We've got enough bottlers asking now that I want our own robotic case packer: an enclosed cell that takes filled bottles off a line and lowers them into open cases from above. Buyers are mid-size drinks plants that pack by hand or with worn-out machines. Figure on 12 a year. It has to do 8,000 bottles an hour, 24 at a time into four cases of six. The first format is a 90 mm bottle, 300 mm tall, 1.58 kg full, in cases 220 mm along the line and 290 mm across. That's 38 kg of bottles a lift, and the tool mounting must take 900 N straight down. Later formats go down to 70 mm bottles, with change parts.

Bottles arrive single file from the right, at the back, 915 mm above the floor. Empty cases come from a case former butted against the left end and leave on the right, both at 700 mm. With the doors shut we have 6.2 by 4.5 m of floor, and the roof trusses are at 3.3 m. Keep it under 3.6 tonnes, and make it split into pieces that fit a lorry bed 2.4 m wide. Sites give us 400 V three-phase, 12 kW, and air at 6 bar. Expect drips, sticky floors and the odd broken bottle, but no hosing down. Nobody may reach anything that moves; guard distances to ISO 13857.

I'd like the build cost near 140,000 euros. We're an ordinary special-machine builder: welding, machining, sheet work, painting and panel wiring in house, with foundries, moulders, platers, extruders and the usual component suppliers within a day's drive.

## Design

## What 8,000 an hour means
With 24 bottles a lift, 8,000 an hour allows 10.8 s a cycle. Bottles stand at 915 mm and cases at 700 mm, on parallel lines 735 mm apart. The tool must clear whatever guides the bottles into the cases, so it also rises 464 mm after placing. It moves in one upright plane and never turns. The load is 24 x 1.58 = 38 kg of bottles, plus about 44 kg of head and wrist (estimated): 82 x 9.81 = 804 N at rest, inside the 900 N asked for.

## Two axes, with the motors standing still
A six-axis robot for 92 kg would work, but three of its axes would have nothing to do and would still be paid for. A gantry needs 735 mm of cross travel and a 464 mm vertical slide that rides along with the load, on long guideways with machined seats above the bottles.

I choose a five-bar linkage. Two 500 mm upper arms turn on fixed shoulders 330 mm apart, and two 950 mm forearms meet at a wrist with pins 200 mm apart. Both motors stay on the frame. Two levelling rods, parallel to the rear arm and forearm, keep the head upright without a third motor.

## Shoulder torque
At the pick, the rear forearm hangs almost plumb from a nearly level arm. Together with the levelling rod beside it, it carries nearly the whole load: 900 N x 0.48 m = about 430 Nm. Each shoulder has a 14 Nm servo on a 121:1 cycloidal reducer, used at 1,300 Nm, so about 870 Nm is left for the arms' own weight and for acceleration. The brake holds 24 x 121 = 2,900 Nm before losses.

The quickest leg turns the front arm 62 degrees in 0.82 s, or 76 deg/s on average. The motor gives 3,000 rpm / 121 = 149 deg/s, and I set the limit at 120. Peaks of 2,000 Nm exceed the reducer's nominal 1,570 Nm, so the supplier must confirm how long they may last.

## Arms, rods and what holds them
Twenty-four upper arms a year don't pay for a die. Milling one would start from a 34 kg block to leave about 8 kg, and couldn't make it hollow in one piece. They are sand-cast in A356 round a core. The forearms are pairs of 32 x 2.5 mm stainless tubes in aluminium eyes. Elbows and wrist share one pivot design: a 30 mm pin in two taper roller bearings.

The arm's plane lies 710 mm from the axis of the cross beam that carries it, so 900 N twists the beam with 640 Nm. In a 300 x 300 x 10 mm closed tube that is 640,000 / (2 x 290² x 10) = 0.4 MPa. The weight of the bracket and drives adds to this, but the stress stays low; the size is for stiffness. The pad and bracket on the beam are milled flat and reamed after welding, because welding pulls them out of true.

## Getting 24 bottles into a grid
One lane feeds a flighted belt with a pocket every 100 mm. A gate lets three bottles into each pocket, and eight pockets make a group. Picking straight from a queue would need no flights, but the columns would then touch at 90 mm and shift with each bottle's tolerance.

Seven single steps, one double step and eight fills take 7 x 0.36 + 0.54 + 8 x 0.82 = 9.62 s. The lane, not the arm, sets the pace.

## A head that changes its pitch
Bottles are picked at 100 mm pitch and placed at 110 mm, two columns to a case. Eight carriages run on two 16 mm rails, and a zigzag of links keeps them evenly spaced. Air cylinders would stop only at their ends; two electric ones stop anywhere from 58 to 115 mm, which also covers 70 mm bottles. The rows are set by hand from 60 to 115 mm.

Each bottle has its own neck gripper, a membrane squeezed by air at 2.5 bar, on a sprung stem with 60 mm of overtravel. A light beam over each row is cut when a stem rises 19 mm, and the arm then stops.

## Cases held, flaps held, cases away
Two toothed belts with lugs index four cases at a time, with 3 mm of play. A steel grid with windows of 204 x 274 mm waits over the cases. Acetal wedges lead the bottles in, and spring fingers hold the flaps aside. Two air cylinders lift it 200 mm before the cases move. Past the packing station, twelve driven rollers take the full cases out, so the lugs stay well inside the outlet's light curtain.

## A frame that comes apart
The frames are welded from S235 hollow section, cut by saw and drilled in jigs. Stainless frames would suit the drips too, but paint does the job here for less. Stainless is kept mostly for pieces under and beside the bottles, such as the bottle conveyors and tray, and for the door rods. The cell splits into a front frame 2.16 m deep, a rear bay with the infeed stand, and a control portal. Bay and columns are bolted to the front frame through holes with 3 mm of play to each side.

Six hinged doors have 8 mm toughened glass and coded locks; fixed panes are polycarbonate. Light curtains close the case tunnels. At twelve cells a year, covers, columns and brackets are laser-cut and bent, with no press tools.

## Wires and hoses
Drives sit in the rear column and most of the controls in the front one. Arm cables run inside the rear lintel and the cross beam, conveyor cables inside the rear sill. One air hose and two cables follow the rear arm to the head, with a free loop at the shoulder. The arm drives share their DC link, so a braking arm can feed the other one.

## Building and servicing
The front frame stands first, then the bay and portal. Conveyors are built on the bench and screwed to their trestles or to the infeed stand's beam. The bracket follows, then the drive plate with reducers and motors, then the arms, wrist and head. Cabinets, most panes and the doors come last. Motors are bolted on from behind the plate, so they can be changed with the arms in place, once these are propped.

## Check against the brief
- **Rate:** met on the timing, 24 x 3,600 / 9.62 = 8,980 an hour against 8,000; bottle slip in the lane is still to be tested. A second lane alone would gain little, since the arm needs 8.8 s of the cycle.
- **38 kg and 900 N:** met at pick and place for static torque, as a level arm with the whole load needs 900 x 0.5 = 450 of 1,300 Nm. Met for the tool flange's four M10 screws, at 225 N each; acceleration and the grip on the necks are to be tested.
- **Volume:** 12 a year suits these processes.
- **Formats to 70 mm:** not met yet. The head's pitch covers them, but their guides, grid, flighted belt and case belts are change parts that still have to be worked out, and the model has none of these.
- **Heights of 915 and 700 mm:** met, 770 + 141 + 4 and 648 + 48 + 4 mm.
- **Floor:** met, 5.53 x 3.99 m of 6.2 x 4.5 m with the doors shut.
- **Height:** met, 2.92 m with the rear arm at its upper limit, under trusses at 3.3 m.
- **Mass:** estimated at 3,000 kg of the 3,600 allowed; to be weighed.
- **Lorry:** met, 2.16 m at the widest frame, for a 2.4 m bed.
- **Supply:** 400 V and 6 bar met. The large motors' plates add up to 13.1 kW, and arms, lane and case belts move at the same time, so the 12 kW isn't shown. The draw over a cycle has to be worked out before release, then measured.
- **Drips and broken bottles:** open. A tray catches drips between the lines, but the sealing of motors and sensors and the clearing of glass from the belts must still be settled.
- **Guarding:** not met, nor complete alone. The left bay is open at its end and rear, and relies on the case former to close it. The rear needs a fixed pane of its own, which must leave the air valve in reach, and the end needs fixed panels up to the former's guard, whose door locks must stop our case belts too. The panels and the locks have to be worked out with the buyer, for the former that stands there. Over the top of the 2.1 m front, the front elbow comes within 0.44 m, where ISO 13857 asks 0.6 m. A fixed clear screen flush with the front, up to 2.4 m above the floor, brings the distance asked down to 0.3 m. The other distances are to be validated on site.
- **Cost:** not costed; the parts list must be priced against the 140,000 euros before release. Two axes instead of six, painted tube, cast arms and bought drives serve it.

Two weak spots remain. The pitch cylinders can push 245 N each, which would mark the end carriages' ball bushes in a stall. Their drivers must be limited to 40 N, which isn't in the model yet, and a spare cylinder needs the same setting before it runs. And the front arm comes within 2 degrees of its limit when the head passes over the cases; its overshoot there has to be calculated, and the limit moved if that is more.

The model that follows still has the low front and the open left bay. Both hold up its release until they are closed.

design.py (build123d, millimetres) builds the pieces and their assembly, and ends with product, the parts list, where each made piece names the folder of its shop programs. Its other words: bodies: what moves as one, the first standing still; joins: how the copies of a body hold; joints: a tree, each at 0 in the pose drawn; stops: copies that meet at the end of a range; loops: pins that close a linkage; couples: gears, screws, belts and cables; springs: their two ends; cables: drawn only; order: each copy with the way it comes from, and how far; show: about six seconds of the product at work; yearly: how many are made in a year; spec: the ratings, loads, sizes and flows of such a product; drives: what moves each axis; tools: tool points with their payload. Part 1 of 7:

FILE: design.py
"""Robotic bottle case packer: a two-axis five-bar arm with a 24-bottle head, in a guarded cell."""

import functools
import math

from build123d import *

# x runs along the front, y from the front face to the rear, z up from the floor.

# ---------------------------------------------------------------- Sizes: front frame
FRAME_LENGTH, FRAME_WIDTH = 3480, 2060
Z_BASE, Z_SILL, Z_LINTEL, Z_TOP = 110, 310, 1850, 2100
FRONT_POST, REAR_POST = (200, 200, 6), (150, 150, 6)  # width, height, wall
LINTEL, BEAM, CROSS_BEAM = (100, 250, 5), (100, 200, 5), (300, 300, 10)
BEARER, LEG = (100, 100, 5), (80, 80, 5)
FRONT_POST_X, REAR_POST_X, SILL_X = (100, 1230, 3380), (75, 1255, 3405), (100, 1280, 3430)
FRONT_POST_Y, REAR_POST_Y = FRONT_POST[1] / 2, FRAME_WIDTH - REAR_POST[1] / 2
LINTEL_Y = (FRONT_POST[1] - LINTEL[0] / 2, FRAME_WIDTH - LINTEL[0] / 2)
INNER_Y = (FRONT_POST[1], FRAME_WIDTH - LINTEL[0])  # between the lintels
SILL_SPAN = FRAME_WIDTH - REAR_POST[1] - FRONT_POST[1]
LONG_SILL_Y = 810
LEFT_FEET_Y = (690, 1420)
TOP_BEAM_X, TOP_BEAM_Z = (55, 3430), 1975
CROSS_BEAM_X = 1330
CAP, FOOT_PLATE, FOOT_THREAD = 5, 25, 24  # plate thicknesses; M24 levelling feet
VENT = 8  # lets the air out of a closed tube
NUT_M8, NUT_M10, NUT_HEAD = 11, 13, 1.5  # holes for countersunk rivet nuts in the tubes' walls
SKIN, FASCIA_R = 2, 80
FORMER_X = (10, 1230, 2330, 3470)
BRACE, BRACE_TAB = (240, 200, 8), (20, 100, 8)  # half of the tab stands above the front brace
LUG, LUG_Y = (50, 45, 12), (260, 410, 490, 1670, 1750, 1900)
BAY_LUG_AT = (650, 2180)
HAND_HOLES, SILL_HOLE = ((400, 1980), (2265, 1960), (2880, 1980)), (1215, 190)  # in the rear lintel and the cross sills; drilled round
HAND_COVER, HAND_COVER_SCREWS = (240, 85, 3), (205, 55)  # over the middle one
KICK_PLATE, Z_KICK = (160, 120, 3), 40
SCREEN_Z, SCREEN_X, SCREEN_BAR_X, SCREEN_BAR_Z = 1290, (1240, 3436), (1300, 3450), (1315, 1535)  # sheet guards at both ends of the robot's bay
PORTAL_BAR, PORTAL_BAR_Y, PORTAL_BAR_LAP, TAB = 25, 1320, 60, (45, 40, 8)
TAB_Z, PANE_GAP, GAP_PANE_Y, GAP_PANE_X, GAP_TAB = (450, 1150), 3, 2032, 760, (830, 1750)  # clear walls close the guard under both screens and beside the bay
TUNNEL, TUNNEL_X, TUNNEL_Z = (750, 330, 5), (480, 3390), (692, 1125)  # length, inside width, sheet; their mouths: the cases enter and leave through clear tunnels
TUNNEL_EARS, TUNNEL_EAR_Z, TUNNEL_BOSS_D, OUTLET_SILL_Z = (120, 480), 645, 30, 680  # the outlet's sill lies 20 under the rollers' tops
CURTAIN, CURTAIN_Z, CURTAIN_SCREWS, CURTAIN_Y = (30, 480, 35), 935, 530, 190  # a light curtain across each tunnel's mouth; its lowest beam is 10 over belts and rollers
CURTAIN_POST, CURTAIN_FOOT, CURTAIN_EAR = (40, 665, 8), 110, 5
OUTLET_MUTING, INLET_MUTING, MUTING_SLOT = (55, 130), (-290, 170), (12, 260, 16)  # muting sensors, up the line from a curtain's seat; their slot, from a tunnel's mouth
LAMP, LAMP_AT, LAMP_STUD = (70, 80, 30), (1105, 1370), 20  # the muting lamp on each screen
CABLE_HOLE, TRUNK_Y, LOCK_CABLE_X = 25, 2010, (2600, 3180)  # cables run inside the lintels, the cross beam and the rear sill
TRUNK_HOLE, LINTEL_WAYS = 50, ((1290, 1950), (1370, 2010))  # x and z where they pass from the rear lintel into the cross beam
BEAM_WAY_X, BEAM_WAY_GAP, HEAD_WAY_Y, AIR_INLET = 1420, 40, 1560, (1890, 1930)  # where they leave its top, and where the head's air enters its side
SILL_WAYS, AIR_WAY = ((2980, 250), (2660, 210), (1400, 170), (3200, 135)), (2720, 170)
AIR_AT, POST_WAY_Y, POST_WAY_Z = (1935, 1600), 1960, (1270, 1230)  # the air devices hang on the rear middle post, outside guard and cabinets
STATION, STATION_Z = (70, 110, 55), (1400, 1400, 600)  # stop stations in the bay, behind it and at the infeed
FLOAT, BIG_WASHER = 3, {6: (6.4, 18, 1.6), 10: (10.5, 30, 2.5)}  # play to each side where weldments are bolted together; ISO 7093
THICK_WASHER = {8: (8.4, 23, 4), 10: (10.5, 28, 4), 12: (13, 35, 5)}  # DIN 6340, over wide holes

# ---------------------------------------------------------------- Sizes: rear bay and infeed stand
BAY_POST, BAY_MID_POST, BAY_RAIL, BAY_JAMB = (120, 120, 4), (200, 120, 4), (120, 100, 4), (160, 60, 3)
BAY_X, BAY_MID_X = (740, 3310), 2100
BAY_Y = (2120, 2945, 3770)
BAY_CROSS_X = (BAY_X[0], 2040, BAY_X[1])
BAY_BACK = BAY_Y[2] + BAY_POST[1] / 2
BAY_STANDOFF, BAY_FASCIA_R, BAY_FLANGE = 40, 60, 70
BAY_RIB_X, BAY_RIB_Y = (1050, 1930, 2840), (2400, 3450)
CLEAT, CLEAT_PITCH, CLEAT_Z = (110, 130, 10), 60, 2030
PANE_T, PANE_EDGE, PANE_OFFSET, PANE_Z = 8, 25, 30, (250, 1000, 1750)
PANE_HOLE, PANE_WASHER = 16, (26, 2)  # rubber bushes let each pane float by 2 to every side
INFEED_Y, Z_BED = 3360, 770  # middle of the infeed; the face that the bottle conveyors stand on
INFEED_BEAM, INFEED_BEAM_X = (250, 100, 5), (2700, 5000)
STAND_X, STAND_HALF, STAND_LOW_Z, STAND_LOW_Y = 4490, 260, 250, (3180, 3360)
BOTTLE_GATE, BED_GATE = (120, 1240), (256, 1000)  # width and top of the infeed pane's window, round the bottles and round beam and bed

# ---------------------------------------------------------------- Sizes: guard doors
DOOR_ARM, SHORT_DOOR_ARM, DOOR_ARM_D, DOOR_BAR_D = 970, 850, 22, 28
DOOR_ARM_Z, DOOR_BAR_Z, DOOR_PANE_Z = (205, 1705), (135, 1775), (110, 1840)
DOOR_OUT, DOOR_PANE_IN, STANDOFF_THREAD = 60, 36, 15  # the pivot stands before the frame, the pane behind the arms
DOOR_PANE_START, DOOR_FIX = {DOOR_ARM: 65, SHORT_DOOR_ARM: 45}, (140, 90)  # within 850 of a hazard, glass and post leave a slot under 20 (ISO 13857)
BAR_STANDOFF_D, BAR_STANDOFF_GAP = 36, 960  # two more fixings, either side of each bar's middle
DOOR_PANE_END, LOCK_AT = {DOOR_ARM: 1068, SHORT_DOOR_ARM: 880}, {DOOR_ARM: 1010, SHORT_DOOR_ARM: 650}  # from the pivot
KNUCKLE, KNUCKLE_TAIL, PIVOT_D, BUSH_D, STANDOFF_D = (30, 38), 45, 16, 18, 30
HINGE_T, STOP_RADIUS, STOP_PIN, DOOR_OPENS = 20, 38, (16, 50), 90
LOCK, ARMATURE, LOCK_PLATE = (70, 70, 35), (60, 50, 12), 8
GLASS_WASHER, BUFFER, ARMATURE_EDGE = (30, 2), (48, 5), 30  # rubber lies between the glass and all steel; holes keep two thicknesses from its edges (EN 12150)
DOORS = [  # pivot, the way the leaf points, the way into the cell, length of its arms
    ((80, -DOOR_OUT), (1, 0), (0, 1), DOOR_ARM),
    ((1260, -DOOR_OUT), (1, 0), (0, 1), DOOR_ARM),
    ((3404, -DOOR_OUT), (-1, 0), (0, 1), DOOR_ARM),
    ((920, BAY_BACK + DOOR_OUT), (1, 0), (0, -1), DOOR_ARM),
    ((3290, BAY_BACK + DOOR_OUT), (-1, 0), (0, -1), DOOR_ARM),
    ((BAY_X[1] + BAY_POST[0] / 2 + DOOR_OUT, 2140), (0, 1), (-1, 0), SHORT_DOOR_ARM),
]

# ---------------------------------------------------------------- Sizes: control portal
COLUMN_W, COLUMN_D, COLUMN_Z, COLUMN_LIP = 600, 400, (50, 1925), 30
COLUMN_X, PORTAL_BACK = FRAME_LENGTH + COLUMN_W / 2, 2090
COLUMN_BOLT_Z, COLUMN_BOLT_PITCH = (420, 1500), 70
HOOD_TONGUE, ROOF_FAN, ROOF_FAN_X, ROOF_FAN_Y = 140, 148, 3740, (335, 1825)
ROOF_PLATE, ROOF_WELL, ROOF_PLATE_X, ROOF_PLATE_Y = (260, 270, 12), (150, 160), 3370, (430, 1815)
HOOD_PAD, HOOD_PAD_X, HOOD_PAD_Y = (80, 130, 5), 3945, (350, 1710)
HOOD_SCREWS = [(3450, y) for y in (730, 1010, 1290, 1570)]  # hold the hood's tongue down on the top beam
CABINET_DOOR, CABINET_DOOR_Z = (576, 1770, 20), 945
CABINET_HINGE_Z, CAM_LOCK_X, CAM_LOCK_Z = (300, 1590), -245, (565, 1445)
HMI, HMI_Z, FILTER, FILTER_CUT, FILTER_Z = (400, 295), 1385, 255, 223, 250
BUTTONS, STOP_BUTTON, MAIN_SWITCH = ((-80, 1625), (80, 1625), (0, 1150), (80, 1150)), (-80, 1150), (0, 1030)
PANEL_HOLE = 22.3  # IEC 60947-5-1, 22 mm devices
GLAND_X, GLAND_Z = (-155, 0, 155), (120, 235)
GLAND_BORE, GLAND_NOSE, MAINS_GLAND = 14, 30, 3  # the mains take one gland, and plugs shut the others
BACKPLATE, BACKPLATE_Z, BACKPLATE_IN = (500, 1450, 5), 1075, 373
MODULES = {  # width, height, depth, grams, rating, places on the backplate
    "Mains filter": (90, 250, 80, 2400, "three-phase mains filter 400 V 36 A", "front", [(170, 560)]),
    "Breaker block": (180, 90, 75, 1300, "circuit breakers 400 V: 25 A mains, 6 A control, with fuses", "front", [(-20, 560)]),
    "Power supply": (110, 130, 125, 1600, "power supply 400 V to 24 V DC 480 W", "front", [(-150, 330)]),
    "Fuse block": (130, 80, 70, 400, "electronic fuses 24 V, eight ways: one of 6 A, five of 4 A, two of 1 A", "front", [(-150, 80)]),
    "Motion controller": (150, 130, 110, 1100, "motion PLC 24 V 25 W with fieldbus master", "front", [(30, 330)]),
    "Safety controller": (90, 120, 115, 500, "two-channel safety controller 24 V 5 W, with muting and restart interlock", "front", [(180, 270)]),
    "IO block": (240, 100, 70, 600, "fieldbus I/O block 24 V, 32 inputs, 16 outputs", "rear", [(-100, -430)]),
    "Terminal rail": (400, 60, 50, 900, "terminal rail 600 V 32 A with earth bar", "front", [(0, -400)]),
    "Arm drive": (100, 330, 230, 5600, "servo drive 400 V 12 A, 30 A peak, with DC link terminals, brake chopper, brake output and safe torque off", "rear", [(-150, 440), (-20, 440)]),
    "Braking resistor": (80, 300, 50, 1800, "braking resistor 33 ohm 300 W with thermal switch", "rear", [(150, 440)]),
    "Belt drive": (60, 260, 200, 2700, "servo drive 400 V 4 A, 12 A peak, with safe torque off", "rear", [(x, 40) for x in (-170, -80, 10, 100, 190)]),
    "Contactor": (55, 90, 95, 550, "safety contactor 400 V 32 A, coil 24 V", "rear", [(-170, -260), (-90, -260)]),
    "Drive breakers": (200, 90, 75, 2100, "circuit breakers 400 V, three poles: two of 16 A, six of 6 A", "rear", [(120, -260)]),
    "Actuator supply": (110, 130, 125, 1700, "power supply 400 V to 24 V DC 480 W, with fused outputs of 10 A and 6 A", "rear", [(130, -450)]),
    "Air service unit": (160, 200, 80, 1500, "air filter with drain, regulator, lockable soft-start and dump valve G1/2, 6 bar, 24 V", "post", [(0, 0)]),
    "Lift valve": (125, 60, 45, 380, "two air valves with silencers on one sub-base, 24 V 4 W: five ports, exhaust centre, throttled; three ports", "post", [(0, -220)]),
}
MODULE_EAR, PILLAR_D, DOOR_SEAL = 12, 30, (4, 8)  # the door seal's distance from the edge, and its width
BRAKE_BOARD, BRAKE_BOARD_HOLES, BRAKE_BOARD_AT = (110, 70, 1.6), (100, 60), (0, -170)
EARTH_STUD, EARTH_X, EARTH_Z, DOOR_EARTH = 16, (180, 60), 300, (180, 640)  # two in each column, one on each door
SILL_EARTH_X, BAY_EARTH_Y = (2780, 3120), 2140  # inside and outside the rear sill; on the bay
TIE_PLATE, TIE_PLATE_AT = (130, 760, 2), (205, 1280)
BOARD_TERMINAL_X, BOARD_TERMINAL_Y = (-36, -12, 12, 36), -20  # supply, safety outputs, two brakes

# ---------------------------------------------------------------- Sizes: robot
ROBOT = Vector(2040, 1140, 2510)  # midway between the shoulders, in the arm's plane; u is measured from it along x
SHOULDER_GAP, UPPER_ARM, FOREARM, WRIST_GAP = 330, 500, 950, 200
ARM_POSE, ARM_LIMITS = (-110, 24), ((-220, -105), (-75, 35))  # from +y toward +z
LEVEL_POST, LEVEL_EAR = (0, -190), (-140, 105)  # from the robot's middle; from the rear elbow and the rear wrist pin
PLATE_U, PLATE_T, PLATE_HALF, PLATE_FOOT, PLATE_TOP, PLATE_KNEE, PLATE_BOTTOM = -110, 30, 350, 250, 210, -25, -240
PLATE_SCREWS = ((-315, 175), (0, 175), (315, 175), (-320, 0), (320, 0), (-215, -200), (215, -200))
PLATE_DOWELS = ((-100, -200), (100, -200))
BRACKET_HALF, BRACKET_T, CHEEK_T, PAD_T, BRACKET_BACK_T = 380, 23, 15, 23, 18
CHEEK_HOLE, CHEEK_HOLES = 40, ((130, -330), (335, -215))  # for the slings that lift the bracket
FACING, PAD_DOWELS = 2, ((-140, 0), (140, 0))  # pad and bracket are milled flat and reamed after welding
BRACKET_SCREWS = [(y, z) for y in (-280, 0, 280) for z in (-90, 90)]
REDUCER_RATIO, REDUCER_SEAT, REDUCER_FLANGE, REDUCER_PCD, REDUCER_LENGTH = 121, 200, 250, 225, 90
OUTPUT_D, OUTPUT_PILOT, OUTPUT_PCD, HUB_U = 140, 60, 90, -75
ADAPTER_T, ADAPTER_WEB, ADAPTER_PILOT, ADAPTER_PCD, ADAPTER_GROOVE = 30, 16, 110, 150, (105.2, 5, 9)
MOTOR_SQUARE, MOTOR_PILOT, MOTOR_PCD, MOTOR_SHAFT, MOTOR_LENGTH = 190, 180, 215, 32, 250  # IEC FF215 flange
ARM_HALF, ARM_ROOT, ARM_TIP, ARM_EDGE, ARM_DRAFT = 60, 152, 80, 8, 1
ARM_WALL, ARM_WELL, ARM_FLOOR, ARM_CAP, CAP_SPACER = 8, 118, -50, 124, (16, 3.5)
HUB_D, HUB_FILLET, ARM_FLANK = 124, 3, 11  # the flanks are thicker than floor and roof, which they feed as the casting freezes
PIN_D, BEARING_D, BEARING_U, BEARING_T, SEAL_D = 30, 55, 35, 17, 40  # 32006 taper roller bearings
PRESS, RETAINED, SLIP = 0.04, 0.04, 0.08  # bores for outer rings (P7), for rings set in retaining compound, for the reducers (H8)
DOWEL_SEAT, EYE_PIN_SEAT, ARM_WASHER = 9.97, 5.98, (13, 24, 2.5)  # press fits for m6 pins of 10 and 6; ISO 7089
DOWEL_SLOT = (12, 10.04)  # beside a pilot or another dowel, a dowel sets the angle only: its mate has a radial slot
CLIP_AT, TIES_AT, HOSE_U, HOSE_GAP = 355, (300, 600), -67, 12  # hose and cables along the rear arm and forearm
HEAD_LINES = (10, 8, 8)  # air, bus, and the pitch cylinders' power
CHEEK_CLIPS, ELBOW_LOOP, LEAD_IN = ((70, -330), (255, 0)), 70, 1  # clips on the rear cheek, the loop round the elbow; chamfer of the bearing seats
CHEEK_STANDOFF, CLIP_RIM = 18, 7  # the lines stand off the cheek, so that their loop clears its edge
ENTRY_CLIP, ENTRY_SLANT, ENTRY_RUN = (285, 32), 60, 130  # the lines come down onto the arm at a slant: their clip, along and across the arm; the straight run before it
SHOULDER_LOOP, LOOP_GAP = ((-300, 165, 165), (-295, 60, 250), (-195, 5, 290), (-95, 65, 260)), 17  # from the rear shoulder; about 750 long between its clips, it bends on R 90 or more
EYE_U, EYE_T, EYE_D, EYE_SHANK, EYE_LENGTH, EYE_SOCKET = 90, 40, 70, 46, 95, 40
FOREARM_TUBE, EYE_PIN_AT = (32, 2.5), 70
PIN_END, PIN_THREAD, CAP_LENGTH = 118, 32, 45
TRIANGLE_U, TRIANGLE_T, TRIANGLE_BEARING = 143, 28, (25, 52, 20.6)  # 3205 double-row angular contact bearing
ROD_D, ROD_END_BALL, ROD_END_REACH, ROD_SPACER = 25, 21, 40, 4.5  # ISO 12240-4 rod ends, M16
WRIST_BLOCK, LEVER_T, PILLAR_Y, PILLAR_BORE = (280, 50, 40), 20, 30, 13  # length, depth below and height above the pins
PILLAR_SPIGOT, PILLAR_THREAD = (20, 5, 18), 38  # diameter, and length in the wrist block and in the lever; depth of the M12 below
TOOL_FLANGE, TOOL_PCD, TOOL_PILOT = (200, 20), 160, (100, 8)  # ISO 9409-1-160-6-M10
TOOL_SCREWS, WRIST_DOWEL = (32, 124), (45, 40)

# ---------------------------------------------------------------- Sizes: head, from the middle of the wrist
COLUMNS, PITCH_POSE, PITCH_MAX, PITCH_STROKE, ROW_PITCH, ROW_RANGE = 8, 100, 115, 200, 90, (60, 115)
HEAD_PLATE, HEAD_PLATE_Z = (900, 300, 8), -78
CARRIAGE, RAIL_Z, RAIL_Y, RAIL_D, BALL_BUSH = (40, 290, 40), -228, 30, 16, (28, 37)
HANGER_X, HANGER_T, CENTRE_HANGER_T, CYLINDER_Z = 427, 15, 12, -100
LINK_HALF, LINK_W, LINK_T, LINK_PIN, LINK_SHOULDER = 62, 20, 5.8, 8, 6  # the links are ground to 0.2 under their pins' shoulders
STEM_D, STEM_TOP, CUP_TOP, CUP, OVERTRAVEL = 10, -198, -376, (54, 86), 60
STEM_TUBE, CUP_BORE, CUP_FLOOR, CUP_THREAD = (14, 6), 46.5, 45, (48, 1.5, 14)
BELL, NECK_BORE, CAGE, MEMBRANE = (52, 24), 33, (39.5, 44), (-90, -50)  # the gripper insert: its bell's mouth and length, its cage's diameters, its membrane's ends
HOSE_LANE, HOSE_TURN = 28, 65  # each picker's own hose passes beside the others
GUIDE_FLANGE, GUIDE_SLOT, SPRING_D, SPRING_WIRE = 6, 16.5, 18, 1.4
JAM_BEAM_Z, JAM_SLOT, JAM_WING, JAM_REFLECTOR = -158, 18.5, (140, 50), (260, 30, 3)  # a beam runs over each row of pickers, and is cut by one that rises 19 of its 60
VALVE_ISLAND_X, MANIFOLD_Y = 300, 138

# ---------------------------------------------------------------- Sizes: conveyors and centring frame
BOTTLE, NECK_IN, CASE = (90, 300), 55, (220, 290)  # the format that is set: full bottles of 1.58 kg, six to a case
CASE_Y, CASE_BED_Z, CASE_AXIS_X, CASE_AXIS_Z = 915, 540, (170, 2625), 648
CASE_BED, CASE_BELT, CASE_BELT_Y, PULLEY_D = (280, 146, 5), (50, 4), 75, 96  # inside width, height, sheet
CASE_TRESTLE_X, CASE_LEG_Y = (100, 1280, 2560), 110
CASE_LUGS, CASE_LUG, SHAFT_D, UNIT_BOLTS = 5, (16, 30, 50), 25, 99  # UCFL205 bearing units
DECK, DECK_GAP, DECK_FLOAT, DECK_SHOULDER = (1090, 270, 10), 5, 3, 6  # a deck is fixed at its middle, and grows 1.6 toward each end in 30 K
PULLEY_COVER, COVER_SLOT, COVER_SCREWS = (130, 94), (42, 81, 60), (100, 25)  # from the axis, toward the deck and away from it; the slots pass belts and lugs
ROLLERS, ROLLER_D, ROLLER_PITCH, ROLLER_START, MOTOR_ROLLER = 12, 50, 60, 2745, 7  # driven rollers take the full cases from the idler to the outlet
ROLLER_AXLE, ROLLER_GAP, ROLLER_STUB, ROLLER_SIDE, CASE_BED_END = 14, 5, (12, 10, 15), 152, 3433  # the motor's threaded stub: diameter, flats, length; the bed's sides there
ROLLER_HEAD, ROLLER_BELT, ROLLER_TRACKS = (43, 31), (7, 3), (-113, -126)  # Poly-V belts, ISO 9982 PJ, lead from roller to roller
CASE_PLAY = 3  # of four cases between a pushing and a leading lug
CASE_RAIL, CASE_RAIL_X, CASE_HALF, CASE_STAND_X, CASE_ROD_Z = (12, 35, 2500), 700, CASE[1] / 2 + 2, (1420, 2400), 780
TRESTLE_X, TRESTLE_Y, TRESTLE_LEG_Y = (1520, 2560), (1130, 1850), (1250, 1750)
BOTTLE_BED_H, BOTTLE_BED_T, BED_FLANGE, FLANGE_HOLE, BED_PAST = 141, 3, 28, 15, 70
DRUM_D, BOTTLE_BELT, NARROW, WIDE = 113, (76, 4), 180, 290
LANES, DRUM_GAP = (-39, 39), 10
DRUM_RIB, BELT_GROOVE = (9, 1.5), (10, 2)  # rings on the drums run in grooves of the belts
AXLE_D, AXLE_FLATS, AXLE_FORK = 25, 20, (-20, 38, 60, 8)  # a drum motor's axle lies on flats in two forks: their ends, height and thickness
TAKE_UP, JACK_LUG, JACK_AT = (-10, 6), (12, 25, 10), 30  # an idler's travel, and the lugs of its two jack screws
END_COVER, END_COVER_R, END_CAP = (40, 126, 3), 25, 60  # round the infeed's free end: depth, height, sheet; inside radius; the cap's length
BELLY_X, BELLY_T = (5060, 5420), 2  # screws of the plate under the infeed's free end
GROUP_BELT, FLIGHTS, FLIGHT = 256, 35, (6, 22, 216)  # the grouping belt has a pocket for each column of three
RETURN_RAIL, RETURN_LEAD = (1420, 32, 3), (30, 8)  # the return run's bare edges slide on two rails, whose ends are bent down
GROUP_Y, GROUP_START, GROUP_RAIL, GROUP_RAIL_X, GROUP_POST_X = 1650, 1440, (1170, 40, 10), 2225, (1800, 2650)
GROUP_AXIS_X = (GROUP_START, GROUP_START + (FLIGHTS * PITCH_POSE - math.pi * (DRUM_D + BOTTLE_BELT[1])) / 2)
GATE, GATE_PIN, GATE_STROKE, GATE_SCREWS = (46, 40, 60), 12, 25, 32  # stops the queue behind each third bottle
CROSS_X, CROSS_AXIS_Y, CROSS_SCREW_Y, CROSS_POST_Y = ROBOT.X + 8.5 * PITCH_POSE, (1900, 3430), (LINTEL_Y[1], 3265), (1950, 3150)
LINK_AXIS_X, LINK_SCREW_X, LINK_POST_X = (3085, 4135), (3180, 4000), (3280, 3900)
LANE_HALF, LANE_BEND, LANE_GUIDE, LANE_POST, LANE_Z = BOTTLE[0] / 2 + 3, 110, (30, 10), (20, 180), 970
LANE_SPACER = (9, 16, 75)  # carries a second tier of guides, over the bottles' centre of mass
INFEED_AXIS_X, INFEED_SCREW_X = (4280, 5390), (4340, 4940)
INFEED_RAIL, INFEED_RAIL_X, INFEED_STAND_X, INFEED_ROD_Z = (12, 30, 1480), 4050, (4780, 5320), 1020
GUIDE_ROD, GUIDE_PLATE, GUIDE_HOLES, STAND_SCREW_Z = (14, 120), (40, 165, 5), 35, (-165, -140)
TRAY, TRAY_AT = (1650, 190, 25), (950, 1360)
LIFT_Y, LIFT_HEIGHT, LIFT_STROKE = 1200, 340, 200  # lowered, the grid lies just over the open flaps
LIFT_PORT, LIFT_PORT_Z, CHECK_VALVE = (9.7, 0.9), (45, 315), (16, 40, 22)  # G1/8; the check valve in each lower port: diameter, length, reach of its hose ports
CASE_WINDOW, GRID_T, GRID_SLOT = (204, 274), 8, 12  # the grid is set to the head in its slots
FUNNEL_H, FUNNEL_SLOPE, FUNNEL_W = 16, 10, 30  # wedges round the windows lead the bottles in
FIN_T, FIN_KNEE, FIN_DEPTH, FIN_LEAN, FIN_FLANGE = 0.4, 35, 90, 16, 24  # spring fingers under the windows enter the flaps, and give way to the bottles
CROSS_FIN, LONG_FIN = (80, 25), (130, 45)  # width, and half the distance of the screws

# ---------------------------------------------------------------- Helpers
X, Y, Z = Vector(1, 0, 0), Vector(0, 1, 0), Vector(0, 0, 1)
UP, DOWN = (Align.CENTER, Align.CENTER, Align.MIN), (Align.CENTER, Align.CENTER, Align.MAX)
PITCH = {3: 0.5, 4: 0.7, 5: 0.8, 6: 1, 8: 1.25, 10: 1.5, 12: 1.75, 16: 2, 24: 3}  # ISO metric coarse
CLEAR = {3: 3.4, 4: 4.5, 5: 5.5, 6: 6.6, 8: 9, 10: 11, 12: 13.5, 16: 17.5}
CLINCH = {4: (5.4, 7.9, 2), 6: (8.7, 11, 4)}  # self-clinching nuts: hole, body, height
SIDES = (-1, 1)
place = {}  # where each copy of a piece stands


def at(point, way=Z, across=None):
    """A place whose z points along way; its y points up unless across gives its x."""
    if across is None:
        across = X if abs(way.Z) > 0.99 else Z.cross(way)
    return Plane(origin=point, x_dir=across, z_dir=way).location


def circle_of(diameter, count, first=0):
    turns = [math.radians(first + 360 * k / count) for k in range(count)]
    return [(diameter / 2 * math.cos(t), diameter / 2 * math.sin(t)) for t in turns]


def corners(dx, dy, x=0, y=0):
    return [(x + i * dx / 2, y + j * dy / 2) for i in SIDES for j in SIDES]


def disc(d, z0, z1, mode=Mode.ADD):
    with Locations((0, 0, min(z0, z1))):
        Cylinder(d / 2, abs(z1 - z0), align=UP, mode=mode)


def bore(d, z0, z1):
    disc(d, z0, z1, Mode.SUBTRACT)


def block(w, h, z0, z1, x=0, y=0, mode=Mode.ADD):
    with Locations((x, y, min(z0, z1))):
        Box(w, h, abs(z1 - z0), align=UP, mode=mode)


def tapped(d, depth):
    """A blind thread below the current places, with its deeper core hole."""
    bore(d, 0, -depth)
    bore(d - PITCH[d], 0, -depth - 2.5 * PITCH[d])


def drilled(holes):
    """Round holes in the current sketch: (diameter, centres)."""
    for d, centres in holes:
        with Locations(*centres):
            Circle(d / 2, mode=Mode.SUBTRACT)


def nearest(vertices, point):
    return vertices.sort_by_distance(Vector(*point))[0]


def half_section(points, edge=0.5):
    """Half section of a round piece from (diameter, z) corners, anticlockwise, with its square outside corners broken."""
    spots = [Vector(d / 2, z) for d, z in points]
    outline = []
    for before, spot, after in zip(spots[-1:] + spots, spots, spots[1:] + spots[:1]):
        a, b = (spot - before).normalized(), (after - spot).normalized()
        broken = edge and spot.X > 0 and a.cross(b).Z > 0.99
        outline += [spot - a * edge, spot + b * edge] if broken else [spot]
    with BuildSketch(Plane.XZ) as half:
        Polygon(*outline, align=None)
    return half.sketch


def turned(points, edge=0.5):
    with BuildPart() as piece:
        revolve(half_section(points, edge), axis=Axis.Z)
    return piece.part


def ring(inside, outside, length, edge=0.5):
    return turned([(inside, 0), (outside, 0), (outside, length), (inside, length)], edge)


def strip(points, t, r, plane=Plane.XY):
    """Section of a bent sheet: the points run along one face, the metal lies to their left."""
    spots = [Vector(*p) for p in points]
    ways = [(b - a).normalized() for a, b in zip(spots, spots[1:])]
    lefts = [Z.cross(w) for w in ways[:1] + ways + ways[-1:]]
    other = [p + (a + b) * (t / (1 + a.dot(b))) for p, a, b in zip(spots, lefts, lefts[1:])]
    with BuildSketch(plane) as profile:
        Polygon(*spots, *other[::-1], align=None)
        for a, b, p, q in zip(ways, ways[1:], spots[1:], other[1:]):
            outer, inner = (p, q) if a.cross(b).Z > 0 else (q, p)
            fillet(nearest(profile.vertices(), outer), r + t)
            fillet(nearest(profile.vertices(), inner), r)
    return profile.sketch


def tube(size, length, holes=()):
    """Hollow section along z. Holes go through one wall: (the wall's side, offset along it, z, diameter)."""
    w, h, wall = size
    with BuildPart() as piece:
        with BuildSketch():
            RectangleRounded(w, h, 2 * wall)
            RectangleRounded(w - 2 * wall, h - 2 * wall, wall, mode=Mode.SUBTRACT)
        extrude(amount=length)
        for side, offset, z, d in holes or [(-Y, 0, length / 2, VENT)]:
            across = Y if side.X else X
            with Locations(at(Vector(side.X * w / 2, side.Y * h / 2, z) + across * offset, side)):
                bore(d, 0, -wall)
                if d in (NUT_M8, NUT_M10):
                    Cone(d / 2, d / 2 + NUT_HEAD, NUT_HEAD, align=DOWN, mode=Mode.SUBTRACT)
    return piece.part


def plate(w, h, t, holes=(), r=0):
    with BuildPart() as piece:
        with BuildSketch():
            RectangleRounded(w, h, r) if r else Rectangle(w, h)
            drilled(holes)
        extrude(amount=t)
    return piece.part


def bar(d, length):
    with BuildPart() as piece:
        Cylinder(d / 2, length, align=UP)
    return piece.part


def module_screws(h):
    return [(0, s * (h / 2 + MODULE_EAR)) for s in SIDES]


def station_holes(z):
    """Tapped for a stop station, in the rear wall of an upright."""
    return [(Y, 0, z + y - Z_BASE, 5) for _, y in module_screws(STATION[1])]


def thread(d, start, end, male=False, pitch=None):
    return {"male": male, "d": d, "pitch": pitch or PITCH[d], "from": list(start), "to": list(end)}


# ---------------------------------------------------------------- Standard fasteners
CAP_HEAD = {3: 5.5, 4: 7, 5: 8.5, 6: 10, 8: 13, 10: 16, 12: 18, 16: 24}  # ISO 4762
BUTTON_HEAD = {4: 7.6, 5: 9.5, 6: 10.5, 8: 14, 10: 17.5}  # ISO 7380
KEY_SIZE = {3: 2.5, 4: 3, 5: 4, 6: 5, 8: 6, 10: 8, 12: 10, 16: 14}


def socket(size, top, depth):
    with BuildSketch(Plane.XY.offset(top)) as hexagon:
        RegularPolygon(size / 2, 6, major_radius=False)
    extrude(hexagon.sketch, amount=-depth, mode=Mode.SUBTRACT)


@functools.cache
def make_screw(name):
    """A socket screw by its standard's name, such as ISO4762 M8x20."""
    standard, size = name.split(" M")
    d, length = map(int, size.split("x"))
    heads = {"ISO4762": lambda: [(d, 0), (CAP_HEAD[d], 0), (CAP_HEAD[d], 0.9 * d), (CAP_HEAD[d] - 0.2 * d, d)],
             "ISO7380": lambda: [(d, 0), (BUTTON_HEAD[d], 0), (BUTTON_HEAD[d], 0.1 * d), (1.4 * d, 0.38 * d), (0.8 * d, 0.55 * d)],
             "ISO10642": lambda: [(d, -0.62 * d), (2.24 * d, 0)],
             "ISO4026": lambda: [(d, 0)]}
    head = heads[standard]()
    top = head[-1][1]
    with BuildPart() as screw:
        revolve(half_section([(0, -length), (d - 1.2, -length), (d, 0.6 - length), *head, (0, top)], 0), axis=Axis.Z)
        socket(KEY_SIZE[d] if standard == "ISO4762" else 0.55 * d, top, 0.45 * d)
    return screw.part


def make_nut(d, flats, height):
    with BuildPart() as nut:
        with BuildSketch():
            RegularPolygon(flats / 2, 6, major_radius=False)
            Circle(d / 2, mode=Mode.SUBTRACT)
        extrude(amount=height)
    return nut.part


def make_rivet_nut(d, hole):
    """Its head lies flush at z = 0; the collar that setting folds behind the wall is left off"""
    return turned([(d, -2 * d), (hole, -2 * d), (hole, -NUT_HEAD), (hole + 2 * NUT_HEAD, 0), (d + 1, 0), (d + 1, 1 - d), (d, 1 - d)], 0)


def make_clinch_nut(d):
    hole, body, high = CLINCH[d]
    return turned([(d, -0.9), (hole, -0.9), (hole, 0), (body, 0), (body, high), (d, high)], 0)


def make_dowel(d, length):
    return turned([(0, 0), (d, 0), (d, length), (0, length)], 1)


def make_shoulder_screw(d, shoulder, m, length, head):
    """ISO 7379; the shoulder stands on z = 0."""
    with BuildPart() as screw:
        revolve(half_section([(0, -length), (m, -length), (m, 0), (d - 0.04, 0), (d - 0.04, shoulder), (head[0], shoulder), (head[0], shoulder + head[1]), (0, shoulder + head[1])], 0), axis=Axis.Z)
        socket(d / 2, shoulder + head[1], 0.6 * head[1])
    return screw.part


def make_key(w, h, length):
    """DIN 6885 A, along z, standing out along y."""
    with BuildPart() as key:
        with BuildSketch(Plane.ZX):
            SlotOverall(length, w)
        extrude(amount=h)
    return key.part


def keyseat(w, length, floor, z):
    with BuildSketch(Plane.ZX.offset(floor)) as seat:
        with Locations((z, 0)):
            SlotOverall(length, w)
    extrude(seat.sketch, amount=w, mode=Mode.SUBTRACT)


def keyway(w, reach, z0, z1):
    block(w, reach, z0, z1, y=reach / 2, mode=Mode.SUBTRACT)


# ================================================================ Front frame
POST_LENGTH = Z_LINTEL - Z_BASE
POST_FACE_X, OPENING = REAR_POST_X[1] - REAR_POST[0] / 2, (FRONT_POST[1], FRAME_WIDTH - REAR_POST[1])  # the rear middle post's left face; between the front and rear posts
PANE_GRIP, WALL_Z = PANE_T + PANE_WASHER[1], (Z_SILL + PANE_GAP, SCREEN_Z - PANE_GAP)
POST_TAB_Y = [y - s * TAB[0] / 2 for y, s in zip(OPENING, SIDES)]
BAR_TAB_Y = [PORTAL_BAR_Y + s * (PORTAL_BAR + TAB[0]) / 2 for s in SIDES]
INLET_TABS = [[(y, z) for z in TAB_Z] + [(CASE_Y + s * CURTAIN_Y, z) for z in (Z_SILL + TAB[1] / 2, SCREEN_Z - TAB[1] / 2)] for y, s in zip(POST_TAB_Y, SIDES)]
WALLS = {  # a point of the tabs' face, the way out, and the fixings, along the wall and up
    "Portal pane": (X * SCREEN_X[1], X, [(y, z) for y in (BAR_TAB_Y[1], POST_TAB_Y[1]) for z in TAB_Z]),
    "Outlet pane": (X * SCREEN_X[1], X, [(y, z) for y in (POST_TAB_Y[0], BAR_TAB_Y[0]) for z in TAB_Z]),
    "Front inlet pane": (X * SCREEN_X[0], -X, INLET_TABS[0]),
    "Rear inlet pane": (X * SCREEN_X[0], -X, INLET_TABS[1]),
    "Gap pane": (Y * GAP_PANE_Y, -Y, [(POST_FACE_X - TAB[0] / 2, z) for z in (TAB_Z[0], GAP_TAB[1])] + [(GAP_TAB[0], z) for z in (Z_SILL + TAB[1] / 2, Z_LINTEL - TAB[1] / 2)]),
}
BEAM_WAYS = [(BEAM_WAY_X, ROBOT.Y + (i * SHOULDER_GAP + j * BEAM_WAY_GAP) / 2) for i in SIDES for j in SIDES] + [(BEAM_WAY_X, HEAD_WAY_Y + k * BEAM_WAY_GAP) for k in range(len(HEAD_LINES))]
LAMP_SPOT = (LAMP_AT[0] - sum(OPENING) / 2, LAMP_AT[1] - (Z_LINTEL + SCREEN_Z) / 2)  # from a screen's middle
GAP_SILL_X = BAY_X[0] + BAY_POST[0] / 2 + 5


def column_bolts():
    return [(X, s * COLUMN_BOLT_PITCH / 2, z - Z_BASE, NUT_M8) for s in SIDES for z in COLUMN_BOLT_Z]


def make_front_post():
    return tube(FRONT_POST, POST_LENGTH, [(Y, 0, 300, VENT)])


def make_front_portal_post():
    return tube(FRONT_POST, POST_LENGTH, column_bolts())


def make_rear_post():
    return tube(REAR_POST, POST_LENGTH, [(Y, 0, 300, VENT)])


def make_rear_middle_post():
    air = [(-X, AIR_AT[0] - REAR_POST_Y, AIR_AT[1] + spots[0][1] + y - Z_BASE, 5) for _, h, *_, side, spots in MODULES.values() if side == "post" for _, y in module_screws(h)]
    ways = [(-X, POST_WAY_Y - REAR_POST_Y, z - Z_BASE, CABLE_HOLE) for z in POST_WAY_Z] + [(X, TRUNK_Y - REAR_POST_Y, SILL_WAYS[1][1] - Z_BASE, TRUNK_HOLE)]
    return tube(REAR_POST, POST_LENGTH, air + ways + station_holes(STATION_Z[0]))


def make_rear_portal_post():
    return tube(REAR_POST, POST_LENGTH, column_bolts() + [(X * s, TRUNK_Y - REAR_POST_Y, z - Z_BASE, CABLE_HOLE) for s in SIDES for _, z in SILL_WAYS])


def foot_plate(w, h):
    return plate(w, h, FOOT_PLATE, [(FOOT_THREAD, [(0, 0)])], 10)


def make_front_foot_plate():
    return foot_plate(FRONT_POST[0] - 6, FRONT_POST[1] - 6)


def make_rear_foot_plate():
    return foot_plate(REAR_POST[0] - 6, REAR_POST[1] - 6)


def make_bay_foot_plate():
    return foot_plate(BAY_POST[0] - 4, BAY_POST[1] - 4)


def make_small_foot_plate():
    return foot_plate(LEG[0] - 4, LEG[1] - 4)


def make_levelling_foot():
    """Pad, M24 stem and lock nut; the floor is z = 0."""
    nut = Z_BASE - FOOT_PLATE
    with BuildPart() as foot:
        revolve(half_section([(0, 0), (110, 0), (110, 7), (44, 20), (30, 30), (FOOT_THREAD, 30), (FOOT_THREAD, 140), (0, 140)], 0), axis=Axis.Z)
        with BuildSketch(Plane.XY.offset(nut)):
            RegularPolygon(18, 6, major_radius=False)
        extrude(amount=-12)
    return foot.part


def make_left_sill():
    return tube(BEAM, SILL_SPAN, [(-Y, 0, y - FRONT_POST[1], 25) for y in LEFT_FEET_Y])


def make_cross_sill():
    return tube(BEAM, SILL_SPAN, [(-X, SILL_HOLE[1] - Z_SILL + BEAM[1] / 2, SILL_HOLE[0] - FRONT_POST[1], CABLE_HOLE)])


def make_short_sill():
    return tube(BEAM, SILL_X[1] - SILL_X[0] - BEAM[0])


def make_long_sill():
    return tube(BEAM, SILL_X[2] - SILL_X[1] - BEAM[0])


def make_rear_sill():
    start = REAR_POST_X[1] + REAR_POST[0] / 2
    return tube(BEAM, REAR_POST_X[2] - REAR_POST[0] / 2 - start, [(-X, z - Z_SILL + BEAM[1] / 2, x - start, CABLE_HOLE) for x, z in (*SILL_WAYS, AIR_WAY)])


def make_gap_sill():
    return tube(BEAM, POST_FACE_X - GAP_SILL_X)


def make_bearer():
    return tube(BEARER, INNER_Y[1] - LONG_SILL_Y - BEAM[0] / 2)


def make_front_lintel():
    return tube(LINTEL, FRAME_LENGTH - CAP, [(-Y, 0, LOCK_CABLE_X[0] - CAP, CABLE_HOLE)])


def make_rear_lintel():
    cleats = [(X, CLEAT_Z - Z_LINTEL - LINTEL[1] / 2, x + s * CLEAT_PITCH / 2 - CAP, NUT_M10) for x in BAY_CROSS_X for s in SIDES]
    ways = [(-X, z - Z_LINTEL - LINTEL[1] / 2, x - CAP, TRUNK_HOLE) for x, z in LINTEL_WAYS + HAND_HOLES] + [(-Y, 0, LOCK_CABLE_X[1] - CAP, CABLE_HOLE)]
    cover = [(-X, z - Z_LINTEL - LINTEL[1] / 2, x - CAP, 6) for x, z in corners(*HAND_COVER_SCREWS, *HAND_HOLES[1])]
    return tube(LINTEL, FRAME_LENGTH - CAP, cleats + ways + cover)


def make_hand_hole_cover():
    return plate(*HAND_COVER, [(CLEAR[6], corners(*HAND_COVER_SCREWS))], 8)


def make_lintel_cap():
    return plate(LINTEL[0], LINTEL[1], CAP, r=2 * LINTEL[2])


def make_top_beam():
    return tube(BEAM, INNER_Y[1] - INNER_Y[0])


def make_cross_beam():
    start = INNER_Y[0] + CAP
    ways = [(Y, CROSS_BEAM_X - x, y - start, CABLE_HOLE) for x, y in BEAM_WAYS] + [(X, AIR_INLET[1] - CROSS_BEAM_Z, AIR_INLET[0] - start, CABLE_HOLE)]
    return tube(CROSS_BEAM, INNER_Y[1] - CAP - start, ways)


def make_cross_beam_cap():
    return plate(CROSS_BEAM[0], CROSS_BEAM[1], CAP, [(180, [(0, -20)])], 2 * CROSS_BEAM[2])  # cables pass its hole


def make_robot_pad():
    return plate(2 * BRACKET_HALF, 240, PAD_T, [(16, BRACKET_SCREWS), (DOWEL_SEAT, PAD_DOWELS)], 10)


def make_corner_brace():
    """Lies across an inside corner, with mitred ends."""
    long, high, t = BRACE
    with BuildPart() as brace:
        with BuildSketch(Plane.XZ):
            Polygon((t - long / 2, -t), (long / 2 - t, -t), (long / 2, 0), (-long / 2, 0), align=None)
        extrude(amount=high / 2, both=True)
    return brace.part


def make_brace_tab():
    return plate(*BRACE_TAB, r=3)


def make_coupling_lug():
    w, h, t = LUG
    with BuildPart() as lug:
        with BuildSketch() as outline:
            Rectangle(w, h, align=(Align.CENTER, Align.MIN))
            chamfer(outline.vertices().group_by(Axis.Y)[-1], 12)
            drilled([(CLEAR[12], [(0, h / 2)])])
        extrude(amount=t)
    return lug.part


def make_front_fascia():
    with BuildPart() as fascia:
        extrude(strip([(0, Z_LINTEL), (0, Z_TOP), (INNER_Y[0] - 12, Z_TOP)], SKIN, FASCIA_R, Plane.YZ), amount=FRAME_LENGTH, dir=X)
    return fascia.part


def make_fascia_former():
    with BuildPart() as former:
        with BuildSketch() as outline:
            Rectangle(LINTEL_Y[0] - LINTEL[0] / 2, LINTEL[1], align=(Align.MIN, Align.MIN))
            fillet(nearest(outline.vertices(), (0, LINTEL[1])), FASCIA_R)
        extrude(amount=CAP)
    return former.part


def make_kick_plate():
    return plate(*KICK_PLATE, r=3)


def make_guard_screen():
    return plate(SILL_SPAN, Z_LINTEL - SCREEN_Z, 3, [(SCREEN_HOLE, [SCREEN_WAY]), (LAMP_STUD + 0.5, [LAMP_SPOT])])


def make_guard_bar():
    return bar(DOOR_ARM_D, SILL_SPAN)


def make_portal_bar():
    with BuildPart() as upright:
        Box(PORTAL_BAR, PORTAL_BAR, SCREEN_Z + PORTAL_BAR_LAP - Z_SILL, align=UP)
    return upright.part


def make_pane_tab():
    return plate(*TAB, [(8, [(0, 0)])])


def wall_outline(name, start, end, top=WALL_Z[1]):
    """A clear wall with its fixing holes, in the current sketch; x runs along the wall, y up from the floor."""
    with Locations((start, WALL_Z[0])):
        RectangleRounded(end - start, top - WALL_Z[0], 5, align=(Align.MIN, Align.MIN))
    drilled([(PANE_HOLE, WALLS[name][2])])


def window(x, width, low, high):
    with Locations((x, (low + high) / 2)):
        RectangleRounded(width, high - low, 8, mode=Mode.SUBTRACT)


def make_portal_pane():
    with BuildPart() as pane:
        with BuildSketch():
            wall_outline("Portal pane", BAR_TAB_Y[1] - 20, OPENING[1] - PANE_GAP)
        extrude(amount=PANE_T / 2, both=True)
    return pane.part


def make_outlet_pane():
    with BuildPart() as pane:
        with BuildSketch():
            wall_outline("Outlet pane", OPENING[0] + PANE_GAP, BAR_TAB_Y[1] - 20 - PANE_GAP)
            window(CASE_Y, TUNNEL[1], OUTLET_SILL_Z, TUNNEL_Z[1])
        extrude(amount=PANE_T / 2, both=True)
    return pane.part


def inlet_pane(name, start, end, tray=False):
    """One half of the wall that the case conveyor passes."""
    with BuildPart() as pane:
        with BuildSketch():
            wall_outline(name, start, end)
            window(CASE_Y, TUNNEL[1], CASE_BED_Z, TUNNEL_Z[1])
            window(CASE_Y, 2 * CASE_SCREW_Y + 52, CASE_BED_Z - 14, CASE_BED_Z + 10)
            if tray:  # a slit round the drip tray's section
                half, low = TRAY[1] / 2 - 1, Z_BED + 1
                with Locations((TRAY_AT[1], low)):
                    SlotCenterToCenter(2 * half, 10, mode=Mode.SUBTRACT)
                    with Locations(*[(s * half, TRAY[2] / 2) for s in SIDES]):
                        SlotCenterToCenter(TRAY[2], 10, rotation=90, mode=Mode.SUBTRACT)
        extrude(amount=PANE_T / 2, both=True)
    return pane.part


def make_front_inlet_pane():
    return inlet_pane("Front inlet pane", OPENING[0] + PANE_GAP, CASE_Y - PANE_GAP / 2)


def make_rear_inlet_pane():
    return inlet_pane("Rear inlet pane", CASE_Y + PANE_GAP / 2, OPENING[1] - PANE_GAP, tray=True)


def make_gap_pane():
    """Closes the guard between the rear middle post and the bay."""
    with BuildPart() as pane:
        with BuildSketch():
            wall_outline("Gap pane", GAP_PANE_X, POST_FACE_X - PANE_GAP, Z_LINTEL - PANE_GAP)
        extrude(amount=PANE_T / 2, both=True)
    return pane.part


BRACE_IN = BRACE[0] / 2 * math.sqrt(0.5)
place["Front post"] = [at((x, FRONT_POST_Y, Z_BASE)) for x in FRONT_POST_X[:2]]
place["Front portal post"] = [at((FRONT_POST_X[2], FRONT_POST_Y, Z_BASE))]
place["Rear post"] = [at((REAR_POST_X[0], REAR_POST_Y, Z_BASE))]
place["Rear middle post"] = [at((REAR_POST_X[1], REAR_POST_Y, Z_BASE))]

place["Rear portal post"] = [at((REAR_POST_X[2], REAR_POST_Y, Z_BASE))]
place["Left sill"] = [at((SILL_X[0], FRONT_POST[1], Z_SILL - BEAM[1] / 2), Y)]
place["Cross sill"] = [at((x, FRONT_POST[1], Z_SILL - BEAM[1] / 2), Y) for x in SILL_X[1:]]
place["Short sill"] = [at((SILL_X[0] + BEAM[0] / 2, LONG_SILL_Y, Z_SILL - BEAM[1] / 2), X)]
place["Long sill"] = [at((SILL_X[1] + BEAM[0] / 2, LONG_SILL_Y, Z_SILL - BEAM[1] / 2), X)]
place["Rear sill"] = [at((REAR_POST_X[1] + REAR_POST[0] / 2, LINTEL_Y[1], Z_SILL - BEAM[1] / 2), X)]
place["Gap sill"] = [at((GAP_SILL_X, LINTEL_Y[1], Z_SILL - BEAM[1] / 2), X)]
place["Bearer"] = [at((x, LONG_SILL_Y + BEAM[0] / 2, Z_SILL - BEARER[1] / 2), Y) for x in TRESTLE_X]
place["Front lintel"] = [at((CAP, LINTEL_Y[0], Z_LINTEL + LINTEL[1] / 2), X)]
place["Rear lintel"] = [at((CAP, LINTEL_Y[1], Z_LINTEL + LINTEL[1] / 2), X)]
place["Lintel cap"] = [at((0, y, Z_LINTEL + LINTEL[1] / 2), X) for y in LINTEL_Y]
place["Top beam"] = [at((x, INNER_Y[0], TOP_BEAM_Z), Y) for x in TOP_BEAM_X]
CROSS_BEAM_Z = Z_LINTEL + CROSS_BEAM[1] / 2
PAD_X = CROSS_BEAM_X + CROSS_BEAM[0] / 2
place["Cross beam"] = [at((CROSS_BEAM_X, INNER_Y[0] + CAP, CROSS_BEAM_Z), Y)]
place["Cross beam cap"] = [at((CROSS_BEAM_X, y, CROSS_BEAM_Z), Y) for y in (INNER_Y[0], INNER_Y[1] - CAP)]
place["Robot pad"] = [at((PAD_X, ROBOT.Y, CROSS_BEAM_Z), X)]
place["Pad dowel"] = [at((PAD_X + PAD_T - BRACKET_BACK_T, ROBOT.Y + y, CROSS_BEAM_Z + z), X) for y, z in PAD_DOWELS]
place["Corner brace"] = [at((x + i * BRACE_IN, y + j * BRACE_IN, z), Vector(i, j, 0).normalized())
                         for x, y, z, i, j in ((TOP_BEAM_X[0] + BEAM[0] / 2, INNER_Y[1], TOP_BEAM_Z, 1, -1), (CROSS_BEAM_X - CROSS_BEAM[0] / 2, INNER_Y[0], TOP_BEAM_Z + 10, -1, 1))]
place["Brace tab"] = [place["Corner brace"][1] * Pos(0, BRACE[1] / 2)]
place["Coupling lug"] = ([at((TOP_BEAM_X[0] - 25, y, TOP_BEAM_Z + BEAM[1] / 2), X) for y in LUG_Y]
                         + [at((CROSS_BEAM_X - 110, y, Z_LINTEL + CROSS_BEAM[1]), X) for y in LUG_Y[:3]] + [at((*BAY_LUG_AT, Z_TOP), X)])
place["Hand hole cover"] = [at((HAND_HOLES[1][0], INNER_Y[1], HAND_HOLES[1][1]), -Y)]
place["Cover screw"] = [place["Hand hole cover"][0] * Pos(x, y, HAND_COVER[2]) for x, y in corners(*HAND_COVER_SCREWS)]
place["Front fascia"] = [Location()]
place["Fascia former"] = [at((x, 0, Z_LINTEL), X) for x in FORMER_X]
place["Kick plate"] = [at((x, 0, Z_KICK + KICK_PLATE[1] / 2), -Y) for x in FRONT_POST_X]
place["Guard screen"] = [at((x, FRONT_POST[1] + SILL_SPAN / 2, (SCREEN_Z + Z_LINTEL) / 2), X) for x in SCREEN_X]
place["Guard bar"] = [at((x, FRONT_POST[1], z), Y) for x in SCREEN_BAR_X for z in SCREEN_BAR_Z]
place["Portal bar"] = [at((SCREEN_X[1] - PORTAL_BAR / 2, PORTAL_BAR_Y, Z_SILL))]
for name, (origin, out, fixings) in WALLS.items():
    along = Y if out.X else X
    place[name] = [at(origin + out * PANE_T / 2, along.cross(Z))]
    place.setdefault("Pane tab", []).extend(at(origin + along * u + Z * z - out * TAB[2], out) for u, z in fixings)
place["Portal pane screw"] = [p * Pos(0, 0, TAB[2] + PANE_GRIP) for p in place["Pane tab"]]

# ================================================================ Rear bay and infeed stand
BAY_HALF = BAY_POST[0] / 2
BAY_GAP = BAY_Y[1] - BAY_Y[0] - BAY_POST[1]  # between two posts of a side
BAY_RAIL_TOP = Z_LINTEL + BAY_RAIL[1]
BAY_OUTSIDE = (BAY_X[0] - BAY_HALF - BAY_STANDOFF, BAY_X[1] + BAY_HALF + BAY_STANDOFF, BAY_BACK + BAY_STANDOFF)
PANE_SPAN = BAY_Y[1] - BAY_Y[0] - PANE_OFFSET
Z_BEAM = Z_BED - INFEED_BEAM[1] / 2
BED_SCREW = BOTTLE_BED_T + FLANGE_HOLE  # from a bed's inside face
LEAD_X = (LINK_AXIS_X[0], INFEED_AXIS_X[0])  # where the drum motors' leads leave the beam's rear wall


def make_bay_corner_post():
    return tube(BAY_POST, POST_LENGTH, [(X, 0, z - Z_BASE, NUT_M8) for z in PANE_Z])


def make_bay_side_post():
    return tube(BAY_POST, POST_LENGTH, [(X, s * PANE_OFFSET, z - Z_BASE, NUT_M8) for s in SIDES for z in PANE_Z])


def make_bay_middle_post():
    return tube(BAY_MID_POST, POST_LENGTH, [(-Y, 0, POST_LENGTH / 2, VENT)] + station_holes(STATION_Z[1]))


def make_bay_jamb():
    return tube(BAY_JAMB, POST_LENGTH - BAY_RAIL[1])


def make_bay_side_rail():
    return tube(BAY_RAIL, BAY_GAP)


def make_bay_left_rail():
    return tube(BAY_RAIL, BAY_MID_X - BAY_MID_POST[0] / 2 - BAY_X[0] - BAY_HALF)


def make_bay_right_rail():
    return tube(BAY_RAIL, BAY_X[1] - BAY_HALF - BAY_MID_X - BAY_MID_POST[0] / 2)


def make_bay_back_beam():
    return tube(BAY_RAIL, BAY_X[1] - BAY_X[0] + BAY_POST[0])


def make_bay_cross_beam():
    return tube(BAY_RAIL, BAY_Y[2] - BAY_HALF - FRAME_WIDTH)


def make_bay_cleat():
    return plate(*CLEAT, [(10 + 2 * FLOAT, [(s * CLEAT_PITCH / 2, CLEAT_Z - BAY_RAIL_TOP - CLEAT[1] / 2) for s in SIDES])])


def make_bay_rib():
    gap, high = BAY_STANDOFF - SKIN, Z_TOP - Z_LINTEL
    with BuildPart() as rib:
        with BuildSketch():
            Polygon((0, 12), (gap, 12), (gap, high - BAY_FASCIA_R - 5), (-15, high - 12), (-50, BAY_RAIL[1]), (0, BAY_RAIL[1]), align=None)
        extrude(amount=CAP / 2, both=True)
    return rib.part


def make_bay_back_fascia():
    """Its z = 0 is the underside of the beams, its y = 0 the outside face."""
    high = Z_TOP - Z_LINTEL
    with BuildPart() as fascia:
        extrude(strip([(0, 0), (0, high), (-BAY_FLANGE - 20, high)], SKIN, BAY_FASCIA_R, Plane.YZ), amount=BAY_OUTSIDE[1] - BAY_OUTSIDE[0] - 2 * SKIN, dir=X)
    return fascia.part


def make_bay_left_fascia():
    high, length = Z_TOP - Z_LINTEL, BAY_OUTSIDE[2] - FRAME_WIDTH
    with BuildPart() as fascia:
        extrude(strip([(BAY_FLANGE, high), (0, high), (0, 0)], SKIN, SKIN, Plane.XZ), amount=length - BAY_FLANGE - 21, dir=Y)
        with BuildSketch(Plane.YZ) as ear:  # closes the end of the back fascia
            Rectangle(length, high, align=(Align.MIN, Align.MIN))
            fillet(nearest(ear.vertices(), (length, high)), BAY_FASCIA_R + SKIN)
            with Locations((0, high)):
                Rectangle(2 * (length - BAY_FLANGE - 17), 14, mode=Mode.SUBTRACT)
        extrude(amount=SKIN)
    return fascia.part


def make_bay_right_fascia():
    with BuildPart() as fascia:
        add(mirror(make_bay_left_fascia(), Plane.YZ, mode=Mode.PRIVATE))
    return fascia.part
